Our hospital group's workshops fit, own and repair artificial legs for people amputated above the knee. We need an above-knee leg with a vacuum-held socket, an electronically controlled knee and a powered ankle; the first is a left leg.

1. Volume: 150 legs a year. Each socket suits one limb; the rest should be common.
2. Wearer: up to 150 kg, walking and using stairs.
3. Cost: material, bought parts and outside work below EUR 9,000 a leg.
4. Mass: 6.5 kg at most, complete.
5. Size: this wearer's knee centre is 520 mm above the floor; match it within 10 mm. The foot is size 27, at most 280 mm long, for his shoes. Allow 10 mm of shortening at fitting.
6. Knee: bends at least 100 degrees. Going downstairs it must resist 150 N m at any angle from straight to 80 degrees.
7. Ankle: at least 10 degrees toes up and 20 down. In steady walking it adds at least 60 N m at its peak to each push-off, which lasts 0.2 s.
8. Seated, the wearer must be able to turn the lower leg by hand, to cross his legs or change shoes.
9. Socket vacuum: at least 50 kPa below ambient.
10. Stock fittings: four M6 bolts on a 36 mm square under the socket, standard modular pyramids, and 34 mm tube. Alignment of at least 5 degrees each way, above the knee and above the ankle.
11. Power: 2,500 steps on one ankle charge for the heaviest wearer, then a battery change without tools. The knee runs three days on a charge. A flat battery must not let the knee give way.
12. Environment: outdoors from -10 to 40 C, rain and splashes, no swimming.
13. Life: three million strides. Our technicians must be able to part the main modules with hand tools.

---

**What 150 kg does to the leg**

1. *Load cases.* The wearer weighs 1,470 N. On the forefoot he stands 143 mm ahead of the tube's axis, so everything from tube to socket base must take 1,470 × 0.143 = 210 N m. The ankle pivot lies 10 mm ahead of that axis and sees 1,470 × 0.133 = 196 N m.

2. *Self-contained modules.* Pump, knee and ankle each get their own cell and controller. One shared battery would need a cable across every joint that the fitter parts, and an empty ankle would take the knee with it.

3. *Tube.* 34 mm tube with a 2 mm wall in 7075 has a section modulus of 1,520 mm³: 210,000 / 1,520 = 138 MPa. Its top can lose 12 mm.

**Between limb and knee**

4. *Pump in line.* A pump on the shin would need a hose across the bending knee and the turning joint. A 74 mm housing between socket and receiver needs none, at the price of 35 mm of height. Four M6 x 60 bolts run through it.

5. *Turning joint above the knee.* Below the knee it would turn only the foot, and he couldn't cross his legs. A hardened cup holds the upper pyramid under a threaded ring; a button pushes a flat bolt out of its notch.

6. *Socket.* A carbon laminate is lighter, but every limb would need its own plaster form and hand lay-up. At our price I sinter it from PA12, 4 mm thick, with an aluminium plate bonded in its floor.

**A knee that brakes without power**

7. *Oil, not a motor.* The ankle's drive, used as a knee brake, would need 150 × 0.85 / (267 × 0.0136) = 35 A, five times its continuous rating. A hydraulic damper with two servo-turned valves needs motor current only when a valve moves.

8. *Damper size.* A 22 mm bore has 380 mm². The relief valve opens at 230 bar, so the force is 8.7 kN. The rod's pin sits 21.5 mm behind and 16 mm above the knee axis, which gives levers of 19.2 mm straight, 26.0 at 60 degrees and 22.0 at 80: 168, 228 and 192 N m. An 18 mm bore would give only 112 N m straight. The flexion stop at 112.5 degrees comes before the damper's dead centre at 128.

9. *Safe valve position.* The flexion valve rests nearly shut and opens fully only in swing. If the cell drops out, a 0.22 F reserve turns it back.

10. *Frame and pivot.* The frame is milled from 7075, with the damper inside and the electronics in front. A 12 mm hardened axle runs in two needle bearings, which share the 8.7 kN. Four dowels and the damper's pin carry the 210 N m from frame to tube clamp, so the two are reamed together and stay a pair.

**An ankle whose motor can't carry the wearer**

11. *Spring for weight, motor for push-off.* Lifting him against 196 N m would take 196 / (267 × 0.0136 × 0.85) = 64 A; the motor peaks at 35. So a die spring and a polyurethane buffer carry him. At 12.7 degrees toes up they give about 5.8 kN on a 34 mm lever, or 196 N m.

12. *Ratio.* A 34:15 belt, a 2 mm screw and a 37.5 mm arm give 2.27 × 2π × 37.5 / 2 = 267:1. A push-off of 68 N m takes 22 A; as a half sine of 0.2 s in a 1.1 s stride that is 6.6 A rms, against 7 allowed. A 3 mm lead would need 10 A.

13. *Screw bearings.* Push-off loads the screw with 68 / 0.0375 = 1.8 kN. A 6 kN bearing lasts (6 / 1.8)³ = 37 million turns, or 3.5 million strides at 10.5 turns.

14. *Leaves.* Carbon leaves save mass but need lay-up tools for each stiffness. Milled, tempered and shot-peened 42CrMo4 needs none, so price decides for steel. Heel and forefoot leaves stand on 15 mm cellular polyurethane cushions.

15. *Ankle pack.* 22.2 V × 0.55 Ah is 44 kJ, of which the last tenth is held back; at an estimated 30 J a stride of two steps, the rest gives about 2,600 steps. The pack comes off with the housing's front when two latches are pinched.

**Leads**

- Leads stay within their modules. The tube's gauge lead has a plug and slack in the bore, so the tube comes out.
- Four round cables leave the knee's bay through grommets.
- The motor's leads have slack for the carrier's rocking.

**Making 150 a year**

- Frame, head, clamp, chassis, carrier, bracket and valve block: milled 7075, with bearing seats reamed in line.
- Receivers, pyramids and rotator body: turned 420 stainless, all but the lower receiver also milled, then hardened.
- Damper: turned 7075 jacket and gland, honed steel liner, bronze piston, ground 420 rod and spools.
- Socket, ankle covers, bay cover and small caps: sintered PA12, without moulds.
- Shin guard and knee cap: moulded polyurethane, shaped so that their cores draw out. Foot shell: moulded foam, with a bonded rubber sole.
- Bought: motor, belt, ball screw, bearings, seals, servos, relief valve, vacuum pump, cells, die spring and screws.

**Assembly and service**

1. Build the damper; solder and pot the two leads between its servos. Evacuate it extended, with both valves open, and fill it to 1.6 bar.
2. Fit bearings, stops, head and axle to the frame, then the rotator, the frame's matched tube clamp and the damper.
3. Fit coil, tube, board, leads, cell and covers.
4. Build the actuator and tension its belt along the motor's slots.
5. Bolt leaves and spring to the foot bracket, pin foot and actuator into the chassis, then add boards, covers and shell.
6. Bolt the pump and the upper receiver under the socket. Join ankle, knee and socket at their pyramids, align, tighten, and snap in the pack.

For service the modules part at set screws, pinch screws and the four socket bolts.

**Check against the brief**

- Volume: only shin guard, knee cap, foot shell and sole need moulds; capacity and moulds not costed. The ankle's die spring and buffer can't be common, as they go by the wearer's weight; foot shell and sole go by side and size.
- 150 kg: missed so far. The load path is sized for 210 N m, which is his bare weight at rest; it must be recalculated for the ISO 10328 test loads at 150 kg, which may add mass. The socket bolts clamp 11 mm of PA12, which creeps; they need metal sleeves. Static and fatigue loading to be tested.
- Cost: not costed; the parts list must be priced before release. The sintered socket, milled steel leaves and catalogue parts serve it.
- Mass: the modules' allowance is 5.2 kg; with steel leaves and adapters I estimate 5.9 kg. That is only 9% under the limit, before any strengthening; to be summed, then weighed.
- Size: met; knee at 522 mm, foot 276 mm long, 12 mm to cut.
- Knee: met by calculation; 112.5 degrees, and at least 168 N m from straight to 80 degrees. At the stop it falls to 74 N m. Upstairs the sound leg must lead, as nothing drives the knee; to be agreed with the buyer. If a long descent heats the oil to 70 C, the valve is shut under load and the knee all but stops yielding until it has cooled. Locking at one stroke could throw him on a stair, so the controller stiffens the knee step by step from 65 C, at a rate to be tested.
- Ankle: 25 degrees down, met. Toes up, the stop is at 15 degrees, but only body weight bends the ankle that way. 150 kg reach 12.7 degrees; 10 degrees take 129 N m, or 129 / (9.8 × 0.133) = 99 kg, so lighter wearers miss the target. They need a softer die spring and buffer, with rates to be worked out by weight class, and more spares to stock. 68 N m by calculation, with only 0.4 A in hand; the current for swing and for starting the rotor must be added, and winding heat tested. It assists; it can't lift him onto his toes.
- Turning by hand: met; 5 mm on the button frees a full turn.
- Vacuum: the pump is rated at 59 kPa; socket leakage to be tested.
- Fittings and alignment: met; 7 degrees each way.
- Power: ankle steps beat the need by 4%, on a guess and without cold or ageing, so the pack must grow; steps and knee days (estimated at five) to be tested; tool-free change met. On a flat battery the valve goes to its standing setting: the knee doesn't drop, but it sinks, by an estimated 30 degrees a second under 100 N m. If the buyer calls that giving way, the reserve must shut the valve fully, for 2 degrees a second. A broken supply wire to its servo, however, would leave the valve where it is. Left open, it would let him fall, so two leads on the damper join the servos' supply and ground, and either one's cable feeds both. A first break won't show, so at each service both servo plugs are drawn, and supply and ground measured from one plug to the other.
- Environment: the oil store has travel for 40 K of cooling. Seals and covers are meant for splashes; to be tested. The ankle's covers have open joints, so its boards need a sealing coat.
- Life: screw bearings 3.5 million strides by calculation; leaves, springs, seals and belt to be tested. The die spring's 19% squeeze exceeds the usual 17% for long life, so it must be longer.
- Hand tools: met, though the rotator's rear set screw only backs out about 4 mm with the damper in place.
- Long limbs: the limb must end about 132 mm above the knee centre, so some wearers are excluded; how many, we must ask.

The recalculation for 150 kg, the ankle springs by weight and the changes named above aren't in the model below yet, and must be done before its release.

design.py (build123d, millimetres) builds the pieces and their assembly, and ends with product, the parts list, where each made piece names the folder of its shop programs. Its other words: bodies: what moves as one, the first standing still; joins: how the copies of a body hold; joints: a tree, each at 0 in the pose drawn; after: joints that move first; holds_by: the pair that keeps a setting, or hand, or load; stops: copies that meet at the end of a range; loops: pins that close a linkage; couples: gears, screws, belts and cables; followers: pushed along until they touch; springs: their two ends; order: each copy with the way it comes from, and how far; show: about six seconds of the product at work; stands: false if it is held, hung or bolted down; mounted: what a wall, door or bench holds; bends: pressed aside as the other moves; carries: the load of its use; yearly: how many are made in a year; spec: the ratings, loads, sizes and flows of such a product; drives: what moves each axis; unit: two parts of one bought reducer or screw; harnesses: wires and cables with their ends, holds and runs, cut to length; tolerances: datums, sizes and fits that matter, by piece. Part 1 of 4:

FILE: design.py
"""Left above-knee prosthesis: socket, vacuum pump, rotation adapter, hydraulic knee, sensor tube, powered ankle, foot.

x forward, y lateral, z up from the sole; the tube stands on x = y = 0.
Outlines are corners (a, b) or (a, b, radius). Turned profiles are (diameter, z) or (diameter, z, radius of the arc that ends there).
"""
import math
from collections import namedtuple
from functools import cache

from build123d import *


X, Y, Z = Vector(1, 0, 0), Vector(0, 1, 0), Vector(0, 0, 1)
SIDES = (-1, 1)
CUT, KEEP = Mode.SUBTRACT, Mode.INTERSECT
COARSE = {2: 0.4, 2.5: 0.45, 3: 0.5, 4: 0.7, 5: 0.8, 6: 1, 8: 1.25}
EDGE = 0.3  # chamfer on turned edges and at the mouths of seats
DRILL_POINT, LEAD_IN = 140, 60  # included angles of a drill, and of the cone that leads a seal into its bore

# kind: drill (pointed), flat (flat floor), ream (H7), tap, port (fine thread over a flat floor); sink, angle: diameter and angle of a countersink
Bore = namedtuple("Bore", "at way d depth kind pitch sink angle", defaults=("drill", 0, 0, 90))
Thread = namedtuple("Thread", "male d pitch start end")
Profile = namedtuple("Profile", "outside inside threads", defaults=((), ()))


def sin(degrees):
    return math.sin(math.radians(degrees))


def cos(degrees):
    return math.cos(math.radians(degrees))


def tan(degrees):
    return math.tan(math.radians(degrees))


def radial(degrees):
    return Vector(cos(degrees), sin(degrees), 0)


def along(at, way):
    """The place of a piece whose z axis points that way."""
    return Plane(origin=at, z_dir=way).location


# ---- Axes
KNEE, KNEE_RANGE = Vector(-3, 0, 522), 112.5
DOME_AT = Vector(5, 0, 5)  # the knee's pyramid stands ahead of the axis, so the wearer's weight holds the knee straight
ANKLE, TOES_UP, TOES_DOWN = Vector(10, 0, 75), 15, 25  # pivot inside the foot shell
SOCKET_FLEXION = 7
ROD_PIN, DAMPER_PIN = KNEE + Vector(-21.5, 0, 16), Vector(2, 0, 338)
ANKLE_ARM = 37.5
SPRING_PIN, TRUNNION = Vector(ANKLE.X - ANKLE_ARM, 0, 67), Vector(ANKLE.X - ANKLE_ARM, 0, 131)

# ---- Modular prosthetic pyramid and receiver; heights from the centre of the dome
DOME_R, LAND_D, MOUTH_D, POCKET_D, POCKET_DEPTH = 25, 24, 33, 27, 15.5
PYRAMID_W, PYRAMID_H, PYRAMID_D, FLANK, GRIP_H, SET_SCREW_TIP = 16, 11, 19.5, 14, 6.5, 6.8
TILT, BACK_OFF = 7, 1260  # degrees of the pyramid, and of a set screw that makes way for it
ROOT_R = 2.1  # leaves a neck 11.7 square: 160 MPa, and 260 in the root, under 210 N m


def dome(d):
    return math.sqrt(DOME_R ** 2 - d * d / 4)


LAND_H, MOUTH_H = dome(LAND_D), dome(MOUTH_D)
NECK_W = PYRAMID_W - 2 * PYRAMID_H * tan(FLANK)
GRIP_R = NECK_W / 2 + GRIP_H * tan(FLANK)
SEAT = [(MOUTH_D, 0), (POCKET_D, dome(POCKET_D) - MOUTH_H, DOME_R)]


def dome_and_stub(d, centre):
    return [(d, centre + dome(d)), (LAND_D, centre + LAND_H, DOME_R), (PYRAMID_D, centre + LAND_H), (PYRAMID_D, centre + LAND_H + PYRAMID_H)]


def grip_holes(reach):
    """Four M8 holes square to the pyramid's flanks, which begin so far from them."""
    ways = [(radial(a), Z * sin(FLANK) - radial(a) * cos(FLANK)) for a in (0, 90, 180, 270)]
    return [Bore(out * GRIP_R + Z * (LAND_H + GRIP_H - MOUTH_H) - way * reach, way, 8, reach - 3, "tap") for out, way in ways]


# ---- Rotation adapter; z from its lower mouth
ROTATOR_D, ROTATOR_H, CUP_D, CUP_Z, RING_Z, RING_THREAD, ROTOR_NECK = 47, 32, 39, 22.5, 26.5, 42, 34
UPPER_MOUTH = ROTATOR_H + 3  # room for the receiver to tilt
LOCK_Z, LOCK_Y, LOCK_TRAVEL, LOCK_STEM, LOCK_RECESS, LOCK_DEPTH = 19, -17, 5, 5, 25, 3
LOCK_W, LOCK_H, LOCK_FOOT, LOCK_TENON, NOTCH_PLAY, LOCK_PLAY = 7, 9, 16.3, 3, 0.04, 0.06  # a side; the body's slot has room for what hardening moves it
STEM_END, LOCK_FLOOR = -8, 6
BUTTON_W, BUTTON_H, BUTTON_T, BEZEL_W, BEZEL_H, BEZEL_Y = 19, 8, 4, 25, 13, -20.5  # pressed home, the button is flush with its bezel
BUTTON_BACK = STEM_END - BEZEL_Y + LOCK_TRAVEL
RING_RELIEF = [(41.3, RING_Z), (42.3, RING_Z + 0.5, 0.5), (42.3, 28), (RING_THREAD, 28.2)]  # rounded as in DIN 76
# Hardened like the other receivers: the set screws' 15 N m stretch its mouth to 590 MPa, under half its yield
ROTATOR = Profile([(37, 0), (ROTATOR_D, 14), (ROTATOR_D, ROTATOR_H)],
                  [*SEAT, (POCKET_D, POCKET_DEPTH), (0, POCKET_DEPTH), (0, CUP_Z), (CUP_D, CUP_Z), (CUP_D, RING_Z), *RING_RELIEF, (RING_THREAD, ROTATOR_H)],
                  [Thread(False, RING_THREAD, 1, ROTATOR_H, RING_RELIEF[-1][1])])
ROTATOR_GRIPS = grip_holes(18.2)
LOCK_BORE = [Bore((0, BEZEL_Y, LOCK_Z), Y, LOCK_STEM, LOCK_FLOOR - BEZEL_Y, "flat")]


def rotor_profile(neck):
    return Profile([(CUP_D - 0.2, CUP_Z), (CUP_D - 0.2, RING_Z - 0.08), (neck, RING_Z - 0.08), *dome_and_stub(neck, UPPER_MOUTH - MOUTH_H)])


ROTOR = rotor_profile(ROTOR_NECK - 0.06)
ROTATOR_RING = Profile([(RING_THREAD, RING_Z), (RING_THREAD, ROTATOR_H)], [(ROTOR_NECK, RING_Z), (ROTOR_NECK, ROTATOR_H)], [Thread(True, RING_THREAD, 1, ROTATOR_H, RING_Z)])
RING_HOLES = [Bore((s * 18.8, 0, ROTATOR_H), -Z, 2, 2.5) for s in SIDES]  # pin spanner
BUTTON = Profile([(LOCK_TENON - 0.05, 4), (LOCK_TENON - 0.05, STEM_END - LOCK_Y), (LOCK_STEM - 0.1, STEM_END - LOCK_Y), (LOCK_STEM - 0.1, BUTTON_BACK), (21, BUTTON_BACK), (21, BUTTON_BACK + BUTTON_T)])
LOCK_BOLT_HOLES = [Bore((0, LOCK_Y, LOCK_Z), Y, LOCK_TENON, STEM_END - LOCK_Y + 0.5)]

# ---- Four-hole receiver: M6 on a 36 mm square
BOLT_SQUARE, RECEIVER_H, FLANGE_Z, FLANGE_W = 36, 15, 8, 50
BOLTS = [(a * BOLT_SQUARE / 2, b * BOLT_SQUARE / 2) for a in SIDES for b in SIDES]
UPPER_RECEIVER = Profile([(43, 0), (45, FLANGE_Z), (66, FLANGE_Z), (66, RECEIVER_H)], [*SEAT, (POCKET_D, RECEIVER_H)])
UPPER_GRIPS = grip_holes(20)
RECEIVER_HOLES = [Bore((x, y, z), Z, d, depth, kind) for z, d, depth, kind in ((0, 11.5, FLANGE_Z, "flat"), (FLANGE_Z, 6.6, RECEIVER_H - FLANGE_Z + 1, "drill")) for x, y in BOLTS]

# ---- Vacuum pump module; z from its underside
PUMP_D, PUMP_H, LID_T, PUMP_FLOOR, BAY_HALF, BAY_REACH, LEDGE_Z = 74, 35, 3, 2, 12.5, 32, 5.8
LID_Z = PUMP_H - LID_T
PUMP_BOARD_Z, PUMP_BOARD, BOARD_WASHER, PUMP_BOARD_HOLES = 3, (23, 60, 1), (5, 2.2, 0.3), [(-7.5, -26), (8, 20)]
PUMP_UNIT, PUMP_UNIT_Z, PAD = (41, 16, 25), LEDGE_Z + 1, (7, 16, 1)
SENSOR_PORT, SENSOR_HOSE, HOSE_FOOT, EXHAUST_Z, PUMP_CELL = (6, 12.5), (5, 3), 5.2, 24, (8, 20, 25)  # the hose is bonded over the sensor's 3 mm cap, and sealed in the lid from above
PUMP_CELL_X = BAY_REACH - PAD[2] - PUMP_CELL[0] / 2
WINDOW_HALF, WINDOW_Y, WINDOW_H, WINDOW_R, BOND = 11, 24, 20, 4.5, 0.15  # nylon round the radio's aerial
JACK_AT, SWITCH_AT, LIGHT_AT = (-80, 14), (-82, 26), (-58, 25)  # degrees, height
SPOT_R, LAMP_L = 35.5, 12
PUMP_BODY = Profile([(PUMP_D - 8, 0), (PUMP_D, 4, 4), (PUMP_D, LID_Z)])
PUMP_HOLES = [*(Bore((x, y, LID_Z), -Z, 6.6, LID_Z + 1) for x, y in BOLTS), *(Bore((x, y, 0), Z, 2, PUMP_BOARD_Z + 1, "tap") for x, y in PUMP_BOARD_HOLES)]


def wall_hole(where, r, *size):
    return Bore(radial(where[0]) * r + Z * where[1], -radial(where[0]), *size)


JACK_HOLES = [wall_hole(JACK_AT, PUMP_D / 2, 11, PUMP_D / 2 - SPOT_R, "flat"), wall_hole(JACK_AT, SPOT_R, 8, 6, "tap", 1)]
SWITCH_HOLES = [wall_hole(SWITCH_AT, PUMP_D / 2, 9, PUMP_D / 2 - SPOT_R, "flat"), wall_hole(SWITCH_AT, SPOT_R, 6, 6, "tap", 0.75)]
PUMP_WALL_HOLES = [wall_hole(LIGHT_AT, PUMP_D / 2, 4, 18), wall_hole((180, EXHAUST_Z), PUMP_D / 2, 4, 6)]
PUMP_LID = Profile([(PUMP_D, 0), (PUMP_D, LID_T)])
PORT_SEAL, PORT_GROOVE = (35, 1.5), (34.5, 38.9, 1.2)
PORTS = [*((b, 6.6) for b in BOLTS), ((0, 0), 8), (SENSOR_PORT, SENSOR_HOSE[0] + 0.2)]
LID_HOLES = [Bore((x, y, 0), Z, d, LID_T + 1, sink=d + 1.2) for (x, y), d in PORTS]

# ---- Socket; z from its base. Rows: z, back, front, half width, fullness in front, fullness behind
SOCKET_ROWS = [(0, -38, 38, 38, 2, 2), (10, -42, 40, 40, 2, 2), (22, -52, 45, 46, 2, 2), (42, -68, 52, 57, 2, 2), (73, -82, 56, 65, 2, 2), (124, -98, 56, 72, 2, 2),
               (185, -119, 55, 80, 2, 2), (222, -135, 55, 85, 2, 2), (250, -152, 54, 89, 2, 2), (275, -156, 58, 92, 2, 2), (355, -150, 88, 95, 2, 2)]
BRIM = [298, 330, 346, 350, 338, 298, 269, 252, 236, 227, 232, 260]  # height of the trim line every 30 degrees from the front
SOCKET_WALL, BRIM_BEAD, SOCKET_FLOOR, PLATE_D, PLATE_T, PLATE_R = 4, 3.2, 11, 64, 13, 3
VALVE = along((16, -55, 68), radial(-64) * cos(9) - Z * sin(9))  # on the socket's skin
VALVE_BOSS_D, VALVE_BOSS_H, VALVE_BLEND_D, VALVE_BORE, VALVE_THREAD = 42, 4, 68, 24, 18
VALVE_FOOT = -1.9  # seat and valve end just under the socket's inner skin
VALVE_SEAT = Profile([(VALVE_BORE - 0.2, VALVE_FOOT), (VALVE_BORE - 0.2, VALVE_BOSS_H), (39, VALVE_BOSS_H), (39, VALVE_BOSS_H + 1.5), (32, VALVE_BOSS_H + 3)],
                     [(VALVE_THREAD, VALVE_FOOT), (VALVE_THREAD, VALVE_BOSS_H + 3)], [Thread(False, VALVE_THREAD, 1, VALVE_BOSS_H + 3, VALVE_FOOT)])
SOCKET_PLATE, FILTER = Profile([(PLATE_D - 2 * PLATE_R, 0), (PLATE_D, PLATE_R, PLATE_R), (PLATE_D, PLATE_T)]), (12, 3)
# The bolt holes are blind, so that no air passes the port seal along the threads
PLATE_HOLES = [*(Bore((x, y, 0), Z, 6, 8.5, "tap") for x, y in BOLTS), Bore((0, 0, PLATE_T), -Z, *FILTER, "flat"), *(Bore((x, y, PLATE_T), -Z, 3, PLATE_T + 1) for x, y in ((0, 0), SENSOR_PORT))]

# ---- Pivots of knee and ankle: a 12 mm axle in a closed BK1210 and an HK1210 needle bearing, with a magnet and an angle board
# The closed cup, an O-ring on each side of the hub and the sensor's cap, which is bedded in sealant, shut the grease in and water out
AXLE_D, MAGNET, AXLE_FLAT, PIVOT_SEAL = 12, (6, 2.5), (8, 0.8), (18, 1.3)
NEEDLE_SEAT, PIN_SEAT, LINK_PIN_SEAT, DAMPER_PIN_SEAT = 15.97, 7.98, 7.99, 9.97  # undersize, for the press fits of bought cups and m6 dowels
PIN_D, EYE_W, EYE_R, EYE_SHANK, EYE_STUD, EYE_BORE, EYE_PLAY = 8, 12, 7.5, 19, 8, 10, 0.1
EYE_HOLES = [Bore((0, 0, -EYE_SHANK), Z, 6, EYE_STUD + 1.5, "tap"), Bore((0, EYE_W / 2, 0), -Y, EYE_BORE, EYE_W + 1, "ream", sink=EYE_BORE + 2 * EDGE)]
# A brass holder keeps the diametral magnet off the steel axle, which leaves about 55 mT at the chip; z from the axle's end
AXLE_SUNK, HOLDER_SPIGOT, HOLDER_D, MAGNET_Z = 2.5, (6, 2.5), 8, 1
MAGNET_HOLDER = Profile([(HOLDER_SPIGOT[0] - 0.05, 0.3 - HOLDER_SPIGOT[1]), (HOLDER_SPIGOT[0] - 0.05, 0), (HOLDER_D, 0), (HOLDER_D, MAGNET_Z + 2)], [(0, MAGNET_Z), (MAGNET[0] + 0.1, MAGNET_Z), (MAGNET[0] + 0.1, MAGNET_Z + 2)])
ANGLE_BOARD, ANGLE_T, ANGLE_RISE, ANGLE_WALL, ANGLE_HOLE, ANGLE_NOTCH = (-7, 7, -7.5, 10.5), 1, 3.5, 1.2, 11, 5


def axle_profile(half):
    d, depth = HOLDER_SPIGOT
    return Profile([(AXLE_D, -half), (AXLE_D, half)], [(0, half - depth), (d, half - depth), (d, half)])


def pivot_holes(axis, half):
    return [Bore(axis + Y * half, -Y, NEEDLE_SEAT, 2 * half + 1, "ream", sink=NEEDLE_SEAT + 2 * EDGE), *(Bore(axis + Y * half + X * s * ANGLE_HOLE, -Y, 2, 5, "tap") for s in SIDES)]


# ---- Knee head; from the knee axis
LUG, LUG_R, HEAD_HALF, HEAD_R, HEAD_TOP, HEAD_DOME, NOSE_Z, SLOT_END, ROD_PIN_L = ROD_PIN - KNEE, 8, 18.9, 14, 20, 36, -3.3, -13.4, 36
LUG_BACK, CHIN, THROAT_X, NOSE_X = LUG.X - LUG_R, 36, 19, 40  # the lug's sloping underside lands flat on the flexion stop
CHIN_X = -HEAD_R * tan(CHIN / 2)
HEAD = [(LUG_BACK, LUG.Z + LUG_R, LUG_R), (LUG_BACK, (CHIN_X - LUG_BACK) * tan(CHIN) - HEAD_R, 3), (CHIN_X, -HEAD_R, HEAD_R), (THROAT_X, -HEAD_R, 6), (THROAT_X, NOSE_Z, 3.5), (NOSE_X, NOSE_Z, 1), (NOSE_X, 7, 3),
        (26, HEAD_TOP, 1), (-13.5, HEAD_TOP, 3.5), (-17.5, LUG.Z + LUG_R, LUG_R)]
HEAD_BORE, HEAD_SPIGOT, SPIGOT_END, SPIGOT_NOTCH = 20, 19.96, -11.5, AXLE_D + 0.1
HEAD_HOLES = [Bore(Y * HEAD_HALF, -Y, AXLE_D, 2 * HEAD_HALF + 1, "ream", sink=AXLE_D + 2 * EDGE), *(Bore(LUG + Y * s * HEAD_HALF, Y * -s, 12, HEAD_HALF - ROD_PIN_L / 2, "flat") for s in SIDES),
              Bore(LUG + Y * ROD_PIN_L / 2, -Y, PIN_SEAT, 2 * HEAD_HALF, "ream", sink=PIN_D + 2 * EDGE),
              Bore((DOME_AT.X, 0, HEAD_TOP), -Z, HEAD_BORE, HEAD_TOP + HEAD_R + 1, "ream", sink=HEAD_BORE + 1)]
KNEE_PYRAMID = Profile([(HEAD_SPIGOT, SPIGOT_END), (HEAD_SPIGOT, HEAD_TOP), (HEAD_DOME, HEAD_TOP), *dome_and_stub(HEAD_DOME, DOME_AT.Z)])
KNEE_PYRAMID_HOLES = [Bore((-DOME_AT.X, 0, SPIGOT_END), Z, 5, 8, "tap")]

# ---- Knee frame and what it carries
FRAME_IN, FRAME_OUT, CHEEK_OUT, CHEEK_R, WEB_IN, WEB_OUT, WEB_FOOT, WEB_TOP = 20, 25, 31, 15, 29, 32, 362, 518
CHEEK_SLOPE, FRAME_BACK = 20, -44
CHEEK_FOOT = KNEE.X + (CHEEK_R + (KNEE.Z - WEB_TOP) * sin(CHEEK_SLOPE)) / cos(CHEEK_SLOPE)
FRAME = [(-16, 312, 4), (16, 312, 4), (WEB_OUT, WEB_FOOT - 4, 10), (WEB_OUT, 511), (38, 511), (38, WEB_TOP), (CHEEK_FOOT, WEB_TOP, 8.5),
         (KNEE.X + CHEEK_R * tan(45 - CHEEK_SLOPE / 2), KNEE.Z + CHEEK_R, CHEEK_R), (KNEE.X - CHEEK_R, KNEE.Z + CHEEK_R, CHEEK_R), (KNEE.X - CHEEK_R, 514, 20), (-8, 494, 40), (-12, 462, 60),
         (FRAME_BACK, 411, 20), (FRAME_BACK, 386, 14), (-18.5, 335, 40)]
FRAME_RELIEF, RELIEF_DEPTH = [(-8, 356, 9), (17, 356, 9), (17, 484, 9), (-2, 484, 9), (-6, 458, 20), (-25, 418, 20)], 2
CLAMP_SCREWS, CLAMP_DOWELS, DOWEL_L = [(-10, 332), (13.5, 332)], [(s * 9, 319.5) for s in SIDES], 16  # dowels and damper pin take the shin's 210 N m, at 75 MPa in the walls
SPACER_X, SPACER_L, GUARD_SCREWS, CAP_SCREWS, SCREW_SEAT = 22, 10, (424, 462), (494, 511), 2.8
COIL_SCREWS = [(-37, 389), (-39.3, 402)]
KNEE_BOARD, KNEE_BOARD_Z, KNEE_BOARD_X = (38, 50, 1.2), 412, 33.5
KNEE_BOARD_HOLES = [(s * 15.5, v) for s in SIDES for v in (-14, 14)]
LEAD_Z, LEAD_YS, LEAD_HOLE, GROMMET_BORE = 373, {"coil": -14, "flexion": -4.7, "tube": 4.7, "extension": 14}, 7, 1.8
BAY_Z, BAY_WALL, GASKET_T, GASKET_GAP, GASKET_STOP, BAY_SCREWS = (364, 510), 2, 1.5, 1, 4.4, [(s * 21.5, z) for s in SIDES for z in (368, 460, 506)]
BAY_LOW, BAY_SEAT, CELL_X, CELL_Z, CELL_D, CELL_L = 41, 37.5, 41.3, 439.5, 18.6, 68
ANGLE_LEAD_Z, VIBRATOR_AT, RESERVE_Z = 478, (-16, 485), 421
BAR_X, BAR_Z, GUSSET_R = 19.5, 508.5, 10.5  # the bar under the head's nose
STOP_Z, STOP_SCREWS, STOP_LEAN = (494, KNEE.Z - HEAD_R - 1), [(s * 12, 499) for s in SIDES], 90 + CHIN - KNEE_RANGE
STOP_FACE = [(KNEE.X + (HEAD_R - (KNEE.Z - z) * sin(STOP_LEAN)) / cos(STOP_LEAN), z) for z in STOP_Z]
STOP_HOLES = [Bore((WEB_IN, y, z), -X, 3, 9, "tap") for y, z in STOP_SCREWS]
# The bumper, 95 Shore A, takes 130 N m at 13% squeeze; then, 1 degree past straight, the nose lands on the bar
BUMPER, BUMPER_X, BUMPER_POCKET = (11, 34, 4), 27.5, (13, 37, 3.2)
BUMPER_Z = KNEE.Z + NOSE_Z - BUMPER[2]
DAMPER_PIN_D = 10
# Frame and tube clamp are screwed together, reamed through for the damper pin and the dowels, and kept as a pair
CLAMP_PINS = [(DAMPER_PIN.X, DAMPER_PIN.Z, DAMPER_PIN_D, DAMPER_PIN_SEAT), *((x, z, PIN_D, PIN_SEAT) for x, z in CLAMP_DOWELS)]
FRAME_PIN_HOLES, CLAMP_PIN_HOLES = ([Bore((x, half, z), -Y, seat, 2 * half + 1, "ream", sink=d + 2 * EDGE) for x, z, d, seat in CLAMP_PINS] for half in (FRAME_OUT, FRAME_IN))
FRAME_HOLES = [*pivot_holes(KNEE, CHEEK_OUT),
               *(Bore((x, s * FRAME_OUT, z), Y * -s, 5.5, 6, sink=11.2) for s in SIDES for x, z in CLAMP_SCREWS),
               *(Bore((x, s * FRAME_OUT, z), Y * -s, 3.4, 6, sink=6.72) for s in SIDES for x, z in COIL_SCREWS),
               *(Bore((SPACER_X, FRAME_OUT, z), -Y, 3, 6, "tap") for z in GUARD_SCREWS + CAP_SCREWS),
               *(Bore((KNEE_BOARD_X, y, KNEE_BOARD_Z + v), -X, 2, 5.5, "tap") for y, v in KNEE_BOARD_HOLES),
               *(Bore((WEB_OUT, y, z), -X, 2, 5.5, "tap") for y, z in BAY_SCREWS),
               *(Bore((WEB_OUT, y, z), -X, 3.4, 4, sink=6.72) for y, z in STOP_SCREWS),
               *(Bore((WEB_OUT, y, LEAD_Z), -X, LEAD_HOLE, 4, sink=LEAD_HOLE + 1) for y in LEAD_YS.values())]
KNEE_AXLE_HALF = CHEEK_OUT - AXLE_SUNK
COIL, COIL_SIZE = along((-52, 0, 390), -X * cos(17) - Z * sin(17)), (22, 2)

# ---- Tube clamp (34 mm), sensor tube and lower receiver
TUBE_D, TUBE_WALL, TUBE_TOP, LOWER_MOUTH, LOWER_RECEIVER_H, SPIGOT_L = 34, 2, 312, 191, 18, 30
TUBE_FOOT = LOWER_MOUTH + LOWER_RECEIVER_H
TUBE = Profile(*([(d, 0), (d, TUBE_TOP - TUBE_FOOT)] for d in (TUBE_D, TUBE_D - 2 * TUBE_WALL)))
CLAMP_D, COLLAR_D, CLAMP_FOOT, CLAMP_HEAD, FORK_FLOOR, FORK_HALF = 40, 39.6, 264, 308, 326, 8.2
FORK = [(-20, CLAMP_HEAD), (20, CLAMP_HEAD), (20, 337, 6), (DAMPER_PIN.X + 6, DAMPER_PIN.Z + 9, 8), (DAMPER_PIN.X - 6, DAMPER_PIN.Z + 9, 8), (-20, 332, 6)]
EAR_X, EAR_Y, EAR_Z, SLIT, PINCH_X, PINCH_ZS = -30, (-10, 7), 278, 4.2, -24.5, (285, 298)
TUBE_LEAD_X, GAUGE_Z = 14, (241, 249)  # the tube is unplugged and cut at its top to the wearer's height; this one has 12 mm left to lose
CLAMP_HOLES = [Bore((0, 0, CLAMP_FOOT), Z, TUBE_D, TUBE_TOP - CLAMP_FOOT, "ream", sink=TUBE_D + 1),
               Bore((TUBE_LEAD_X, 0, FORK_FLOOR), -Z, 8, FORK_FLOOR - TUBE_TOP + 0.5, "flat"),
               *(Bore((x, s * FRAME_IN, z), Y * -s, 5, 8.3, "tap") for s in SIDES for x, z in CLAMP_SCREWS),
               *(Bore((PINCH_X, EAR_Y[1] + 2, z), -Y, *size) for size in ((9, 2, "flat"), (5.5, EAR_Y[1] + 2.8)) for z in PINCH_ZS),
               *(Bore((PINCH_X, EAR_Y[0], z), Y, 5, 1 - EAR_Y[0], "tap") for z in PINCH_ZS)]
LOWER_RECEIVER = Profile([(36, 0), (39, 12), (TUBE_D, LOWER_RECEIVER_H), (29.9, LOWER_RECEIVER_H), (29.9, LOWER_RECEIVER_H + SPIGOT_L)],
                         [*SEAT, (POCKET_D, POCKET_DEPTH), (25, POCKET_DEPTH), (25, LOWER_RECEIVER_H + SPIGOT_L)])
LOWER_GRIPS = grip_holes(12.8)  # the wall gives 5 mm of thread: 95 MPa of shear in hardened steel at the screws' 15 N m

# ---- Protector; rows as for the socket
PROTECTOR = [(263, -23, 23, 23, 2, 2), (272, -27, 26, 25, 2.1, 2), (295, -31, 31, 28, 2.5, 2.3), (322, -35, 38, 31, 2.8, 2.6), (345, -44, 44, 34, 3, 2.5), (373, -55, 51, 38, 3, 2.4),
             (404, -64, 54, 41, 3, 2.4), (425, -64, 56, 42, 3, 2.5), (455, -58, 59, 42, 3, 2.8), (484, -52, 61, 42, 3, 3)]
PROTECTOR_ROOM = [(258, -19.8, 19.8, 19.8, 2, 2), (272, -23, 23, 22, 2.1, 2), (295, -28, 28, 25.3, 2.5, 2.3), (322, -32, 35, 28.3, 2.8, 2.6), (345, -41, 41, 31, 3, 2.5), (373, -51, 48, 34.7, 3, 2.4),
                  (404, -59.5, 51, 37.4, 3, 2.4), (425, -60.5, 53, 38.3, 3, 2.5), (455, -61, 56, 38.8, 3, 2.8), (490, -61.5, 58, 39.4, 3, 3)]
KNEE_CAP = [(478, -52, 60, 42, 3, 3), (500, -52, 63, 42.5, 3, 3), (522, -52, 64, 43, 3, 3), (538, -52, 60, 43, 3, 3), (548, -52, 55, 42, 3, 3), (553, -50, 50, 39, 3, 3), (556, -46, 43, 34, 3, 3)]
KNEE_CAP_ROOM = [(460, -90, 56, 39.5, 3.8, 3), (500, -90, 60, 39.5, 3.8, 3), (525, -90, 60.5, 39.5, 3.8, 3), (542, -90, 55, 39.5, 3.8, 3), (551.5, -90, 47, 36, 3.8, 3)]
KNEE_PAD, PAD_RISE = [(80, 462), (44, 466, 6), (38, 500, 40), (36, 565), (80, 565)], 2.5
CAP_SEAM, CAP_MOUTH = 482, (31, 30.5)
CALF_OPENING = [(-80, 396), (-55, 414, 30), (-36, 436, 60), (-16, 474, 60), (-11, 504, 30), (-15, 520, 10), (-22, 531, 10), (-22, 551, 8), (-12, 561), (-80, 561)]
SHIN_CREASE = [(11, 274), (17, 304, 90), (27, 384, 200), (46, 462), (49, 462), (30, 384, 200), (20, 304, 90), (14, 274)]
CREASE_PITCH, CREASE_DEPTH, CUFF_Z = 8, 0.8, (273, 275.5)
CALF_BAND = [(-72, 398), (-49, 411, 30), (-31, 432, 60), (-11, 470, 60), (-8, 485), (-72, 485)]
CAP_CREASE = [(24, 530), (33, 488), (35, 488), (26, 530)]
CLAMP_HUMP = [(266, -28, 0, 12, 2, 3), (274, -33, 0, 17, 2, 3.5), (288, -36, 0, 19, 2, 3.5), (306, -39, 0, 19, 2, 3.2), (318, -37, 0, 18, 2, 3), (330, -33, 0, 15, 2, 3)]
CLOSURE, CLOSURES = (26, 18, 2), [((-58.5, 0, 388), 17), ((-34.5, 0, 286), 11)]  # centre of the seat, lean
PEG_Y, PEG_D, PEG_L, GUARD_SLIT = 5, 3, 2.5, 1

# ---- Damper; z along it from its lower pin
# The relief valve opens at 230 bar, 8.7 kN: the knee then brakes 228 N m at 60 degrees, 163 at 90, 127 at 100, 106 at 105 and 74 at its stop
# The oil leaves a chamber by its spool, and enters the other by that one's check ball
DAMPER_L = (ROD_PIN - DAMPER_PIN).length
DAMPER_LEAN = math.degrees(math.asin((DAMPER_PIN.X - ROD_PIN.X) / DAMPER_L))
STROKE = DAMPER_L - (KNEE + LUG.rotate(Axis.Y, -KNEE_RANGE) - DAMPER_PIN).length
BLOCK_X, BLOCK_HALF, BLOCK_FOOT, BLOCK_TOP, GALLERY_Z, GALLERY_D, POCKET_END = (-25, 19), 19, 48, 83, 62.5, 3.3, 4.3
SPOOL_X, SPOOL_Y, SPOOL_D, SPOOL_Z, CHECK_X, CHECK_SEAT, CHECK_PORT, CHECK_BALL = -17.5, 9.5, 7, 52.1, 7, 3.5, 3, 4
BORE_D, LINER_D, LINER_TOP, JACKET_D, JACKET_TOP, GLAND_TOP, ROD_D, PISTON_Z, PISTON_H, SEAL_GAP = 22, 25, 134, 36, 143, 147, 8, 120, 10, 2.6
LINER_FOOT, LINER_SEAT, PORT_FLOOR, JACKET_FOOT = 67.5, 24, 72, 75.2
FLUTES, FLUTE_D, FLUTE_R, FLUTE_Z = 24, 3, 18.1, (86, 134)
STORE_D, STORE_FLOOR, STORE_PISTON_Z, FOOT_FLAT, FOOT_SHOULDER, FOOT_TOP = 16, 13, 47, 8, 11, 55
DAMPER_FOOT = Profile([(20, -9), (24, -7), (24, BLOCK_FOOT), (18, BLOCK_FOOT), (18, BLOCK_FOOT + SEAL_GAP), (20, BLOCK_FOOT + SEAL_GAP), (20, FOOT_TOP)],
                      [(0, STORE_FLOOR), (STORE_D, STORE_FLOOR), (STORE_D, FOOT_TOP - 0.8), (STORE_D + 0.8, FOOT_TOP)], [Thread(True, 20, 1, FOOT_TOP, BLOCK_FOOT + SEAL_GAP)])
DAMPER_FOOT_HOLES = [Bore((0, FOOT_FLAT, 0), -Y, 12, 2 * FOOT_FLAT + 1, "ream", sink=12 + 2 * EDGE), Bore((0, 12, 16), -Y, 1.5, 6)]
STORE_TRAVEL = 16  # the rod displaces 10.8, and oil that is 55 K warmer, as at the cut-out, 5; filled to 1.6 bar, the piston has 4.2 in hand the other way, for 40 K colder
STORE_STEM = STORE_FLOOR + STORE_TRAVEL - STORE_PISTON_Z
STORE_LAND, STORE_GROOVE = STORE_D - 0.2, (13.6, 1.5, 3.5)  # the acetal piston grows in hot oil
STORE_PISTON = Profile([(10.5, STORE_STEM), (10.5, 0), (STORE_LAND, 0), (STORE_LAND, STORE_GROOVE[1]), *((STORE_GROOVE[0], z) for z in STORE_GROOVE[1:]), (STORE_LAND, STORE_GROOVE[2]), (STORE_LAND, 7)])
EXPANDER, SPOT_FACE, PLUG_D, PLUG_PITCH, PLUG_L = (4, 4), 2, 6, 0.75, 6
RELIEF_X, RELIEF_D, RELIEF_NOSE, RELIEF_L = -7.5, 8, 5, 15.5
PROBE_D, PROBE_L, PROBE_Y, PROBE_DEPTH = 3, 10, -15, 7  # the oil's thermistor is bonded into a blind hole beside the flexion valve with heat-conducting epoxy


def sealed_port(at, way, d=PLUG_D, depth=5.2):
    """A fine thread under a spot face, on which the plug's collar tightens and its ring seals."""
    return [Bore(at, way, d + 3, SPOT_FACE, "flat"), Bore(Vector(at) + way * SPOT_FACE, way, d, depth, "port", PLUG_PITCH)]


GALLERIES = [*(Bore((BLOCK_X[1], s * SPOOL_Y, GALLERY_Z), -X, GALLERY_D, BLOCK_X[1] - SPOOL_X + POCKET_END) for s in SIDES),  # both branches
             Bore((SPOOL_X, BLOCK_HALF, GALLERY_Z), -Y, GALLERY_D, BLOCK_HALF + SPOOL_Y + POCKET_END)]
RETURN = Bore((BLOCK_X[1], 0, GALLERY_Z), -X, GALLERY_D, BLOCK_X[1] - SPOOL_X)
RELIEF = Bore((RELIEF_X, -BLOCK_HALF, GALLERY_Z), Y, CHECK_PORT, BLOCK_HALF)  # from the flexion branch, whose oil passes round the cartridge, to the return
PROBE_WELL = Bore((RELIEF_X, PROBE_Y, BLOCK_FOOT), Z, PROBE_D + 2 * BOND, PROBE_DEPTH)
BLOCK_HOLES = [
    Bore((0, 0, BLOCK_TOP), -Z, 32.4, SEAL_GAP, "flat", sink=33.2, angle=LEAD_IN), Bore((0, 0, BLOCK_TOP), -Z, 32, 9.3, "port", 1),
    Bore((0, 0, PORT_FLOOR), -Z, LINER_SEAT, PORT_FLOOR - LINER_FOOT, "ream", sink=LINER_SEAT + 0.7, angle=LEAD_IN),
    Bore((0, 1.5 - SPOOL_Y, LINER_FOOT), -Z, 4, 5), Bore((-10.5, SPOOL_Y, PORT_FLOOR), -Z, 2.5, 9),  # from under and from over the piston
    Bore((0, 0, BLOCK_FOOT), Z, 20.4, SEAL_GAP, "flat", sink=21.2, angle=LEAD_IN), Bore((0, 0, BLOCK_FOOT), Z, 20, 8.5, "port", 1), Bore((0, 0, 58), Z, 2.5, 4),  # accumulator
    *(Bore((SPOOL_X, s * SPOOL_Y, BLOCK_FOOT), Z, 10, 4.5, "port", 1) for s in SIDES),
    *(Bore((SPOOL_X, s * SPOOL_Y, 54.2), Z, SPOOL_D, 12.3, "ream", sink=SPOOL_D + 0.6, angle=LEAD_IN) for s in SIDES),
    *GALLERIES, *(Bore(hole.at, hole.way, *EXPANDER, "flat") for hole in GALLERIES), RETURN, *sealed_port(RETURN.at, RETURN.way),
    RELIEF, *sealed_port(RELIEF.at, RELIEF.way, RELIEF_D, 8.4), Bore((RELIEF_X, -7.4, GALLERY_Z), Y, RELIEF_NOSE, 4.5, "flat", sink=RELIEF_NOSE + 0.6, angle=LEAD_IN),
    Bore((CHECK_X, CHECK_SEAT, GALLERY_Z), -Y, CHECK_PORT, 2 * CHECK_SEAT + 1), PROBE_WELL,
    *(hole for s in SIDES for at in [(CHECK_X, s * BLOCK_HALF, GALLERY_Z)] for hole in (Bore(at, Y * -s, 5, BLOCK_HALF - CHECK_SEAT, "flat"), *sealed_port(at, Y * -s)))]
SERVO_L, CHECK_PLUG_Y = 24, BLOCK_HALF - PLUG_L
CHECK_Y = CHECK_SEAT + math.sqrt(CHECK_BALL ** 2 - CHECK_PORT ** 2) / 2
SPOOL_LAND, SPOOL_COLLAR, SPOOL_SEAL = SPOOL_D - 0.01, 8.6, (5.3, 1)  # ground to its own bore: shut, it lets the knee sink by 2 degrees a second under 100 N m
SPOOL = Profile([(SPOOL_COLLAR, 0), (SPOOL_COLLAR, 2), (SPOOL_LAND, 2), (SPOOL_LAND, 4), (SPOOL_SEAL[0], 4), (SPOOL_SEAL[0], 5.4), (SPOOL_LAND, 5.4), (SPOOL_LAND, 14)])
# Two flats leave a blade that covers the port and a pocket opposite. A hole joins the two, so the pressure on the blade cancels; vents join both flats and the end
BLADE_T, BLADE_H, BLADE_Z, SPOOL_SLOT = 5, 4.4, GALLERY_Z - SPOOL_Z, (1.6, 1.5)
SPOOL_HOLES = [Bore((0, SPOOL_D / 2, BLADE_Z - 0.7), -Y, 1.2, SPOOL_D + 0.2), Bore((BLADE_T / 2, 0, BLADE_Z + 1.5), -X, 1, BLADE_T + 0.3), Bore((0, 0, 14), -Z, 0.8, 2)]
# The blade covers the port at 28 degrees; from there to 53 the oil is metered by a V notch that runs out from its leading edge.
# At stance it leaves 0.05 mm2: 100 N m bend the knee by 30 degrees a second, and a degree of the servo changes that by 14%
NOTCH_AT, NOTCH_DEPTH = 45, 0.35  # degrees from the blade's middle
BLADE_OPEN, VALVE_SHUT, VALVE_STANCE = 45, 58, 43  # degrees of the open blade from the port, and from there on; the knee stands with its flexion valve at stance
GLAND_THREAD, GLAND_BORE, GLAND_GROOVE, BACKUP_T = 28, 28.4, (26, 138.2, 141.2), 1
JACKET = Profile([(32, JACKET_FOOT), (32, BLOCK_TOP - SEAL_GAP), (30, BLOCK_TOP - SEAL_GAP), (30, BLOCK_TOP), (JACKET_D, BLOCK_TOP), (JACKET_D, JACKET_TOP)],
                 [(27, JACKET_FOOT), (27, 132), (GLAND_THREAD, 132), (GLAND_THREAD, GLAND_GROOVE[1]), (GLAND_BORE, GLAND_GROOVE[1]), (GLAND_BORE, JACKET_TOP - 1), (GLAND_BORE + 0.8, JACKET_TOP)],
                 [Thread(True, 32, 1, JACKET_FOOT, BLOCK_TOP - SEAL_GAP), Thread(False, GLAND_THREAD, 1, GLAND_GROOVE[1], 132)])
# An O-ring of 90 Shore A seals the liner's foot radially, whatever heat does to the gland's clamp.
# The mouth is wider than the free piston ring, which passes the ports untouched and enters the bore by a 15 degree cone
LINER_PILOT, LINER_GROOVE, LINER_THROAT, LINER_MOUTH, HONED_Z = LINER_SEAT - 0.03, (22.4, 68.8, 70.2), 20.6, 23, (73.5, 128.2)
LINER = Profile([(LINER_PILOT, LINER_FOOT), (LINER_PILOT, LINER_GROOVE[1]), *((LINER_GROOVE[0], z) for z in LINER_GROOVE[1:]), (LINER_PILOT, LINER_GROOVE[2]),
                 (LINER_PILOT, PORT_FLOOR + 0.4), (LINER_D, PORT_FLOOR + 0.4), (LINER_D, LINER_TOP)],
                [(LINER_THROAT, LINER_FOOT), (LINER_THROAT, HONED_Z[0] - 1), *((BORE_D, z) for z in HONED_Z), (LINER_MOUTH, PISTON_Z + PISTON_H), (LINER_MOUTH, LINER_TOP)])
LINER_PORTS = [Bore(radial(a) * (LINER_D / 2) + Z * 131.1, -radial(a), 1.6, 3) for a in range(0, 360, 45)]
GUIDE_Z, GUIDE_H, WIPER_H = 132, 7, 2.5
GLAND_RIM = JACKET_TOP + 0.5  # clear of the jacket, so that the gland holds the liner down; its O-ring and back-up ring lie in a closed groove below
GLAND = Profile([(LINER_MOUTH - 0.06, GUIDE_Z), (LINER_MOUTH - 0.06, LINER_TOP), (GLAND_THREAD, LINER_TOP), (GLAND_THREAD, GLAND_GROOVE[1]), *((GLAND_GROOVE[0], z) for z in GLAND_GROOVE[1:]),
                 (GLAND_THREAD, GLAND_GROOVE[2]), (GLAND_BORE - 0.06, GLAND_GROOVE[2] + 0.2), (GLAND_BORE - 0.06, GLAND_RIM), (35, GLAND_RIM), (35, GLAND_TOP - 1.5), (31, GLAND_TOP)],
                [(16, GUIDE_Z), (16, GUIDE_Z + GUIDE_H), (14, GUIDE_Z + GUIDE_H), (14, JACKET_TOP), (8.3, JACKET_TOP), (8.3, GLAND_TOP - WIPER_H), (12, GLAND_TOP - WIPER_H), (12, GLAND_TOP)],
                [Thread(True, GLAND_THREAD, 1, LINER_TOP, GLAND_GROOVE[1])])
GLAND_HOLES = [Bore((0, s * 11, GLAND_TOP), -Z, 2.5, 2) for s in SIDES]  # pin spanner
ROD_GUIDE = Profile([(16.06, 0), (16.06, GUIDE_H)], [(ROD_D + 0.05, 0), (ROD_D + 0.05, GUIDE_H)])
PISTON_STEP, PISTON_RING, PISTON_WASHER = 4.3, (17.1, 5.7, 7.9), (12, 6, 1.2)  # ISO 7425-1 groove; a hard washer spreads the rod's shoulder to 100 MPa on the bronze
PISTON = Profile([(16.8, 0), (16.8, PISTON_STEP), (BORE_D - 0.08, PISTON_STEP), (BORE_D - 0.08, PISTON_RING[1]), *((PISTON_RING[0], z) for z in PISTON_RING[1:]), (BORE_D - 0.08, PISTON_RING[2]), (BORE_D - 0.08, PISTON_H)],
                 [(6, 0), (6, PISTON_H)], [Thread(False, 6, 1, 0, PISTON_H)])
PISTON_HOLES = [Bore((s * 5.7, 0, 0), Z, 2, 2.5) for s in SIDES]  # pin spanner
ROD_Z, ROD_EYE_R, ROD_HEAD_D = PISTON_Z + PISTON_H + PISTON_WASHER[2], 7, 19
ROD_EYE_Z = DAMPER_L - ROD_Z
ROD_L = ROD_EYE_Z - 11.5
ROD = Profile([(6, -10), (6, -2), (4.7, -2), (4.7, 0), (ROD_D, 0), (ROD_D, ROD_L), (ROD_HEAD_D, ROD_EYE_Z - 3), (ROD_HEAD_D, ROD_EYE_Z + ROD_EYE_R + 0.5)], (), [Thread(True, 6, 1, -10, -2)])
ROD_HOLES = [EYE_HOLES[1]._replace(at=(0, EYE_W / 2, ROD_EYE_Z))]

# ---- Coil springs: wire, outside diameter, active coils, free length, fitted length
Coil = namedtuple("Coil", "wire outer coils free fitted")
EXTENSION_SPRING = Coil(1.2, 20, 5.6, 60, PISTON_Z + PISTON_STEP - LINER_FOOT)  # peened, 55 to 500 MPa in a stride; 770 MPa and 3.2 short of solid at the flexion stop
STORE_SPRING = Coil(1.6, 15, 7, 43, STORE_PISTON_Z - STORE_FLOOR)  # 1.6 to 4 bar refill the cylinder in swing
CHECK_SPRING = Coil(0.3, 3.8, 9, 8.5, 7)
LOCK_SPRING = Coil(0.55, 4.5, 11, 17, LOCK_FLOOR - STEM_END)

# ---- Ankle chassis
CHASSIS_IN, CHASSIS_OUT, CHASSIS_TOP, CHASSIS_BAY, CHASSIS_WEB, HUB_GAP = 19, 23, 179, (87, 172), (24.5, 26.5), 11
PARALLEL_X, PLUNGER_TOP, PRESSER_X, PRESSER_R, PRESSER_END, PRESSER_Z, PRESSER_TOP = 43, 78, 40.5, 16, 47, (83, 97), 102
# A hardened shoe under the arm rolls forward on the hardened plunger, and crosses its axis as the buffer comes in: 880 MPa of Hertz pressure at 196 N m
SHOE_BACK, SHOE_HALF, SHOE_SCREWS = 34.5, 13, [(38, s * 8) for s in SIDES]
SHOE_HOLES = [Bore((x, y, PRESSER_Z[0]), -Z, 3, 6.5, "tap") for x, y in SHOE_SCREWS]
KNUCKLE_R, HORN_X = 14, -16.5  # behind the pivot the cheeks slope so that they land flat on the foot's bumper
KNUCKLE_Z, HORN_ROOT = ANKLE.Z - KNUCKLE_R, ANKLE.X - KNUCKLE_R * tan(TOES_DOWN / 2)
CHASSIS = [(HORN_ROOT, KNUCKLE_Z, KNUCKLE_R), (ANKLE.X + KNUCKLE_R, KNUCKLE_Z, KNUCKLE_R), (ANKLE.X + KNUCKLE_R, PRESSER_Z[0], 8), (PRESSER_END, PRESSER_Z[0]), (PRESSER_END, PRESSER_Z[1], 5),
           (SHOE_BACK - 1, PRESSER_Z[1], 8), (CHASSIS_WEB[1], PRESSER_Z[1] + 1.6, 3.5), (CHASSIS_WEB[1], CHASSIS_TOP, 4), (-30, CHASSIS_TOP, 4), (-30, 162, 6.5), (-39, 154, 6), (-39, 127, 12), (HORN_X, 99, 20), (HORN_X, KNUCKLE_Z + (HORN_ROOT - HORN_X) * tan(TOES_DOWN), 2)]
PRESSER_FLANK = [(CHASSIS_WEB[1], CHASSIS_OUT), (PRESSER_END + 1, SHOE_HALF - 1), (PRESSER_END + 1, CHASSIS_OUT)]
LEAD_WINDOW = (-1, 16, 99, 118, 4)
ANKLE_BOARD, ANKLE_BOARD_AT, ANKLE_BOARD_Y = (50, 46, 1.2), (-5, 143), 25.8
ANKLE_BOARD_HOLES = [(-14.5, -19.5), (-21.5, 19.5), (21.5, 0)]
CONTROL_BOARD_HOLES = [(-u, v) for u, v in ANKLE_BOARD_HOLES]
COVER_SCREWS, ANKLE_CAP_SCREWS, COVER_SEAT = [(-34.5, 146), (-8, 105)], [(x, 175.5) for x in (-23, -12)], 2.2
PYRAMID_BOLTS, PYRAMID_PILOT = [(a * 10, b * 7) for a in SIDES for b in SIDES], (10, 4)  # M6 of class 10.9, 3.5 kN each under 210 N m
BATTERY, BATTERY_Z, BATTERY_PANEL, PANEL_Z = (17.5, 36, 66), 101.5, (9, 24, 4), 140
BATTERY_X, BATTERY_FACE = CHASSIS_WEB[1] + BATTERY[0] / 2, CHASSIS_WEB[1] + BATTERY[0]
CONTACTS, CONTACT_Z, CONTACT_BLADE, CONTACT_PITCH, CONTACT_SEAT = (5.5, 5.6, 20), 112, (4.5, 3, 0.8), 5, 4
CONTACT_Y, CONTACT_SCREWS = -(BATTERY[1] + CONTACTS[1]) / 2, [CONTACT_Z + s * 7 for s in SIDES]
# A trunnion's seat takes the shear, 39 MPa at the drive's peak; its flange takes the moment, with 400 N on a screw
TRUNNION_SEAT, TRUNNION_FLANGE, TRUNNION_SCREW, TRUNNION_EAR, TRUNNION_WAIST = 10, 2, 9, 4.2, 7.5

CHASSIS_HOLES = [*pivot_holes(ANKLE, CHASSIS_OUT), Bore((0, 0, CHASSIS_TOP), -Z, PYRAMID_PILOT[0], 8, "ream", sink=PYRAMID_PILOT[0] + 1.5),
                 *(Bore((x, y, CHASSIS_BAY[1]), Z, 6.4, 8, sink=13.44) for x, y in PYRAMID_BOLTS), *(Bore((x, CHASSIS_OUT, z), -Y, 3, 5, "tap") for x, z in ANKLE_CAP_SCREWS),
                 *(Bore((CHASSIS_WEB[1], CONTACT_Y, z), -X, 2, 6.7, "tap") for z in CONTACT_SCREWS),
                 Bore(TRUNNION + Y * CHASSIS_OUT, -Y, TRUNNION_SEAT, 2 * CHASSIS_OUT + 1, "ream", sink=TRUNNION_SEAT + 2 * EDGE),
                 *(Bore(TRUNNION + Y * s * CHASSIS_OUT + Z * k * TRUNNION_SCREW, Y * -s, 3, 5, "tap") for s in SIDES for k in SIDES),
                 *(Bore((x, y, PRESSER_Z[0]), Z, 3.4, 15) for x, y in SHOE_SCREWS),
                 *(Bore((x, s * CHASSIS_OUT, z), Y * -s, 3, 5, "tap") for s in SIDES for x, z in COVER_SCREWS),
                 *(Bore((ANKLE_BOARD_AT[0] + u, s * ANKLE_BOARD_Y, ANKLE_BOARD_AT[1] + v), Y * -s, 2, 7, "tap") for s in SIDES for u, v in ANKLE_BOARD_HOLES)]
ANKLE_DOME, ANKLE_DOME_D = LOWER_MOUTH - MOUTH_H - CHASSIS_TOP, 40
ANKLE_PYRAMID = Profile([(PYRAMID_PILOT[0] - 0.1, -PYRAMID_PILOT[1]), (PYRAMID_PILOT[0] - 0.1, 0), (ANKLE_DOME_D, 0), *dome_and_stub(ANKLE_DOME_D, ANKLE_DOME)])
ANKLE_PYRAMID_HOLES = [Bore((x, y, 0), Z, 6, 8.5, "tap") for x, y in PYRAMID_BOLTS]
TRUNNION_PIN = Profile([(PIN_D - 0.03, -9.5), (PIN_D - 0.03, -4.4), (TRUNNION_SEAT + 0.03, -4.4), (TRUNNION_SEAT + 0.03, 0), (27.6, 0), (27.6, TRUNNION_FLANGE)],
                       [(4, -9.5), (4, TRUNNION_FLANGE)], [Thread(False, 4, 0.7, -9.5, TRUNNION_FLANGE)])  # tapped for a puller
TRUNNION_HOLES = [Bore((s * TRUNNION_SCREW, 0, TRUNNION_FLANGE), -Z, 3.2, TRUNNION_FLANGE + 0.5, sink=6.72) for s in SIDES]

# ---- Ankle actuator; x from the screw's axis
LEAD, SCREW_D, SCREW_TOP, NUT_Z, SPINDLE_Z, BEARING_Z, CARRIER_Z, PLATE_Z, MOTOR_PLATE_T = 2, 12, 146, 105, 125, 139, 123, 153, 3
CARRIER_TOP = PLATE_Z - 0.3  # the outer rings stand proud, so the motor plate clamps them
# One bearing of the opposed pair takes the push-off, 1.8 kN for 10.5 turns a stride at most: at C = 6 kN it lasts 3.5 million strides and more
NUT_BEARING, BEARING_SHOULDERS, CARRIER_HALF, PLATE_SCREWS = (15, 32, 9), (19.5, 28.5), 18.5, [(a * 14, b * 14.5) for a in SIDES for b in SIDES]
BEARING_TOP, BEARING_LIP = BEARING_Z + 2 * NUT_BEARING[2], 1.6
MOTOR_D, MOTOR_L, MOTOR_SHAFT, MOTOR_SCREW_Y, TENSION = 30, 64, 5, 11, 0.6
BELT_PITCH, BELT_W, BELT_Z, BELT_PLD, NUT_TEETH, MOTOR_TEETH, PULLEY_FLANGE = 3, 9, 159.5, 0.38, 34, 15, 16.5  # a key passes flange and belt to the motor's screws
MOTOR_FLAT, MOTOR_OUTLET, MOTOR_HOLES = 2, 97, [Bore((0, s * MOTOR_SCREW_Y, 0), -Z, 3, 5.5, "tap") for s in SIDES]
MOTOR_X = 34.04  # centres of the 144 mm belt
PULLEY_TOP, LOCKNUT_Z, PULLEY_SEAT, PULLEY_FLAT, PULLEY_FOOT = 169, 163, 15, 7, BEARING_TOP - 0.3
SPINDLE = Profile([(23.5, SPINDLE_Z), (23.5, BEARING_Z - 1), *((BEARING_SHOULDERS[0], z) for z in (BEARING_Z - 1, BEARING_Z)), *((NUT_BEARING[0] + 0.01, z) for z in (BEARING_Z, PULLEY_FOOT - 0.5)),
                   *((PULLEY_SEAT - 0.02, z) for z in (PULLEY_FOOT, PULLEY_TOP))],
                  [(18, SPINDLE_Z), (18, 134), (17, 134), (17, 136), (12.3, 136), (12.3, PULLEY_TOP)], [Thread(False, 18, 1, SPINDLE_Z, 134), Thread(True, 15, 1, PULLEY_TOP, LOCKNUT_Z - 0.5)])
LOCKNUT = Profile([(24, 0), (24, 5)], [(15, 0), (15, 5)], [Thread(False, 15, 1, 5, 0)])
LOCKNUT_HOLES = [Bore((s * 9.8, 0, 5), -Z, 2, 2.5) for s in SIDES]  # pin spanner
CARRIER_HOLES = [Bore((0, 0, CARRIER_TOP), -Z, NUT_BEARING[1], CARRIER_TOP - BEARING_Z, "ream", sink=NUT_BEARING[1] + 2 * EDGE), Bore((0, 0, BEARING_Z), -Z, BEARING_SHOULDERS[1], 0.5, "flat"),
                 Bore((0, 0, BEARING_Z), -Z, 25, BEARING_Z - CARRIER_Z + 0.5, "flat"), *(Bore((x, y, CARRIER_TOP), -Z, 3, 8, "tap") for x, y in PLATE_SCREWS),
                 Bore((0, CARRIER_HALF, TRUNNION.Z), -Y, EYE_BORE, 2 * CARRIER_HALF + 0.3, "ream", sink=EYE_BORE + 2 * EDGE)]
CAP_H = BEARING_TOP + BEARING_LIP - PLATE_Z
MOTOR_PLATE_HOLES = [Bore((0, 0, 0), Z, NUT_BEARING[1] + 0.05, BEARING_TOP - PLATE_Z, "ream", sink=NUT_BEARING[1] + 2 * EDGE),
                     *(Bore((x, y, CAP_H), -Z, *size) for size in ((6.2, CAP_H - MOTOR_PLATE_T, "flat"), (3.4, CAP_H + 1)) for x, y in PLATE_SCREWS)]

# ---- Ankle covers; rows as for the socket
ANKLE_COVER = [(62, -40, 52, 28.6, 2.6, 2.2), (84, -43.2, 53, 28.7, 2.8, 2.55), (102, -41.8, 49.5, 28.9, 3, 2.4), (118, -49, 49, 29.5, 3, 3), (136, -54, 49, 31, 2.9, 3), (155, -57, 49, 32, 2.8, 3), (168, -57, 49, 33, 2.7, 2.9)]
ANKLE_CAP = [(168, -58, 51, 35, 2.5, 3), (172, -58, 52, 35, 2.5, 2.9), (177, -56, 50, 33, 2.5, 2.7), (181, -47, 43, 29.5, 2.6, 2.7), (183.5, -34, 32, 25, 2.6, 2.6), (184.5, -22, 22, 21.5, 2, 2)]
ANKLE_CAP_ROOM = [(166, -55, 45, 32, 2.7, 3), (172, -55, 47, 32, 2.7, 2.9), (176, -52, 46, 30.5, 2.8, 2.8), (179.2, -44, 39, 27.5, 3, 2.8)]
COVER_WALL, COVER_SPLIT, FACET_Y = 2, 0.1, 34.6
FACET, FACET_ROOT = [(-30, 118, 4), (17, 118, 3), (22, 175, 1), (-30, 175, 1)], [(-38, 112, 4), (35, 112, 3), (41, 175, 1), (-56, 175, 1)]
COVER_HEM = [(-60, 84), (-20, 78, 20), (-5, 66, 8), (25, 66, 8), (31, 81, 6), (60, 85), (60, 50), (-60, 50)]
COVER_STEP = (114.5, 116.5, 0.6)
# The housing's front comes off with the pack when its two latches are pinched
DOOR_X, DOOR_Z, DOOR_GAP, LATCH_Z, LATCH_Y, LATCH_END, LATCH_ROOT, LIP_T, BARB = 27, 100.5, 0.3, (125, 139), (24.4, 25.6), 22, 40, 1.8, 1.1

# ---- Foot
HUB_R, HUB_HALF, BRACKET_HALF, LEAF_HALF, LEAF_WAIST, LEAF_EYE_R = 11, 9.9, 20, 13, 18, 8.5
HEEL_Z, LEAF_Z, KEEL_Z, BELLY_Z, BRACKET_Z, INSOLE, SOCK_T = 10.5, 17, 27.5, 29.5, 32, 5, 0.6
FOOT_BOLTS, LEAF_ROOT, KEEL_ROOT, LEAF_END = (66.5, 85), 48, 55, 95
DIE_SPRING, GUIDE_SHOULDER = (32, 16, 37.8), 25
SPRING_SEAT = PLUNGER_TOP - 3 - DIE_SPRING[2]
ANKLE_BUMPER, TAIL_X = (12, 2 * BRACKET_HALF, 2), -15
HUB_STEP = KNUCKLE_Z - ANKLE_BUMPER[2]
BRACKET = [(ANKLE.X - HUB_R, ANKLE.Z + HUB_R, HUB_R), (ANKLE.X - HUB_R, HUB_STEP), (TAIL_X, HUB_STEP, 0.5), (TAIL_X, 53, 3), (25, BELLY_Z, 20), (LEAF_ROOT - 1, BELLY_Z, 10), (KEEL_ROOT - 1.5, BRACKET_Z, 7), (94, BRACKET_Z, 30), (100, BRACKET_Z + 0.8, 2),
           (100, 40, 3), (48, 57, 30), (ANKLE.X + HUB_R, 56, 5.5), (ANKLE.X + HUB_R, ANKLE.Z + HUB_R, HUB_R)]
BRACKET_RELIEF, BRACKET_WEB = [(-7, 54, 3.2), (20, 38.5, 3.2), (20, 52, 3.2)], 5
BRACKET_HOLES = [Bore(ANKLE - X * HUB_R, X, 5, 7, "tap"), Bore(ANKLE + Y * HUB_HALF, -Y, AXLE_D, BRACKET_HALF + HUB_HALF + 1, "ream", sink=AXLE_D + 2 * EDGE),
                 Bore((PARALLEL_X, 0, BELLY_Z), Z, 4, 9.5, "tap"), *(Bore((x, 0, BRACKET_Z), Z, 8, 23, "tap") for x in FOOT_BOLTS)]
# The series spring tapers for an even stress, and is clamped only on a raised pad, so that nothing frets where it works hardest
SERIES_SPRING = [(LEAF_END, LEAF_Z, 1), (LEAF_END, KEEL_Z, 1), (LEAF_ROOT, KEEL_Z), (LEAF_ROOT - 6, 26.3, 20), *((SPRING_PIN.X + x, z, r) for x, z, r in (
    (2, 33.4, 21), (2, 56, 5.5), (LEAF_EYE_R, 62.5, 5), (LEAF_EYE_R, SPRING_PIN.Z + LEAF_EYE_R, LEAF_EYE_R), (-LEAF_EYE_R, SPRING_PIN.Z + LEAF_EYE_R, LEAF_EYE_R), (-LEAF_EYE_R, 62.5, 5), (-2, 56, 5.5), (-2, 29.9, 25))),
    (LEAF_ROOT - 6, 18, 40), (LEAF_ROOT, LEAF_Z)]
LEAF_TAIL = [(LEAF_ROOT, -LEAF_WAIST, 60), (LEAF_END, -9, 4), (LEAF_END, 9, 4), (LEAF_ROOT, LEAF_WAIST, 60)]
SERIES_PLAN = [(-40, LEAF_HALF), (-40, -LEAF_HALF), (-15, -LEAF_HALF, 30), (10, -LEAF_WAIST, 60), *LEAF_TAIL, (10, LEAF_WAIST, 60), (-15, LEAF_HALF, 30)]
SERIES_HOLES = [Bore(SPRING_PIN + Y * LEAF_HALF, -Y, LINK_PIN_SEAT, 2 * LEAF_HALF + 1, "ream", sink=PIN_D + 2 * EDGE), *(Bore((x, 0, LEAF_Z), Z, 8.4, KEEL_Z - LEAF_Z + 0.5) for x in FOOT_BOLTS)]
SERIES_FORK = 58
# Heel and forefoot leaf stand on cushions of cellular polyurethane, 550 kg/m3, which 1,470 N squeeze by 7 mm. With the leaves, the heel then gives 10.5 mm and the forefoot 8.5
CUSHION_T = 15  # the peened leaves then work at 590 MPa or less, always one way
TIP_Z = INSOLE + CUSHION_T
TIP_TOP = TIP_Z + 2
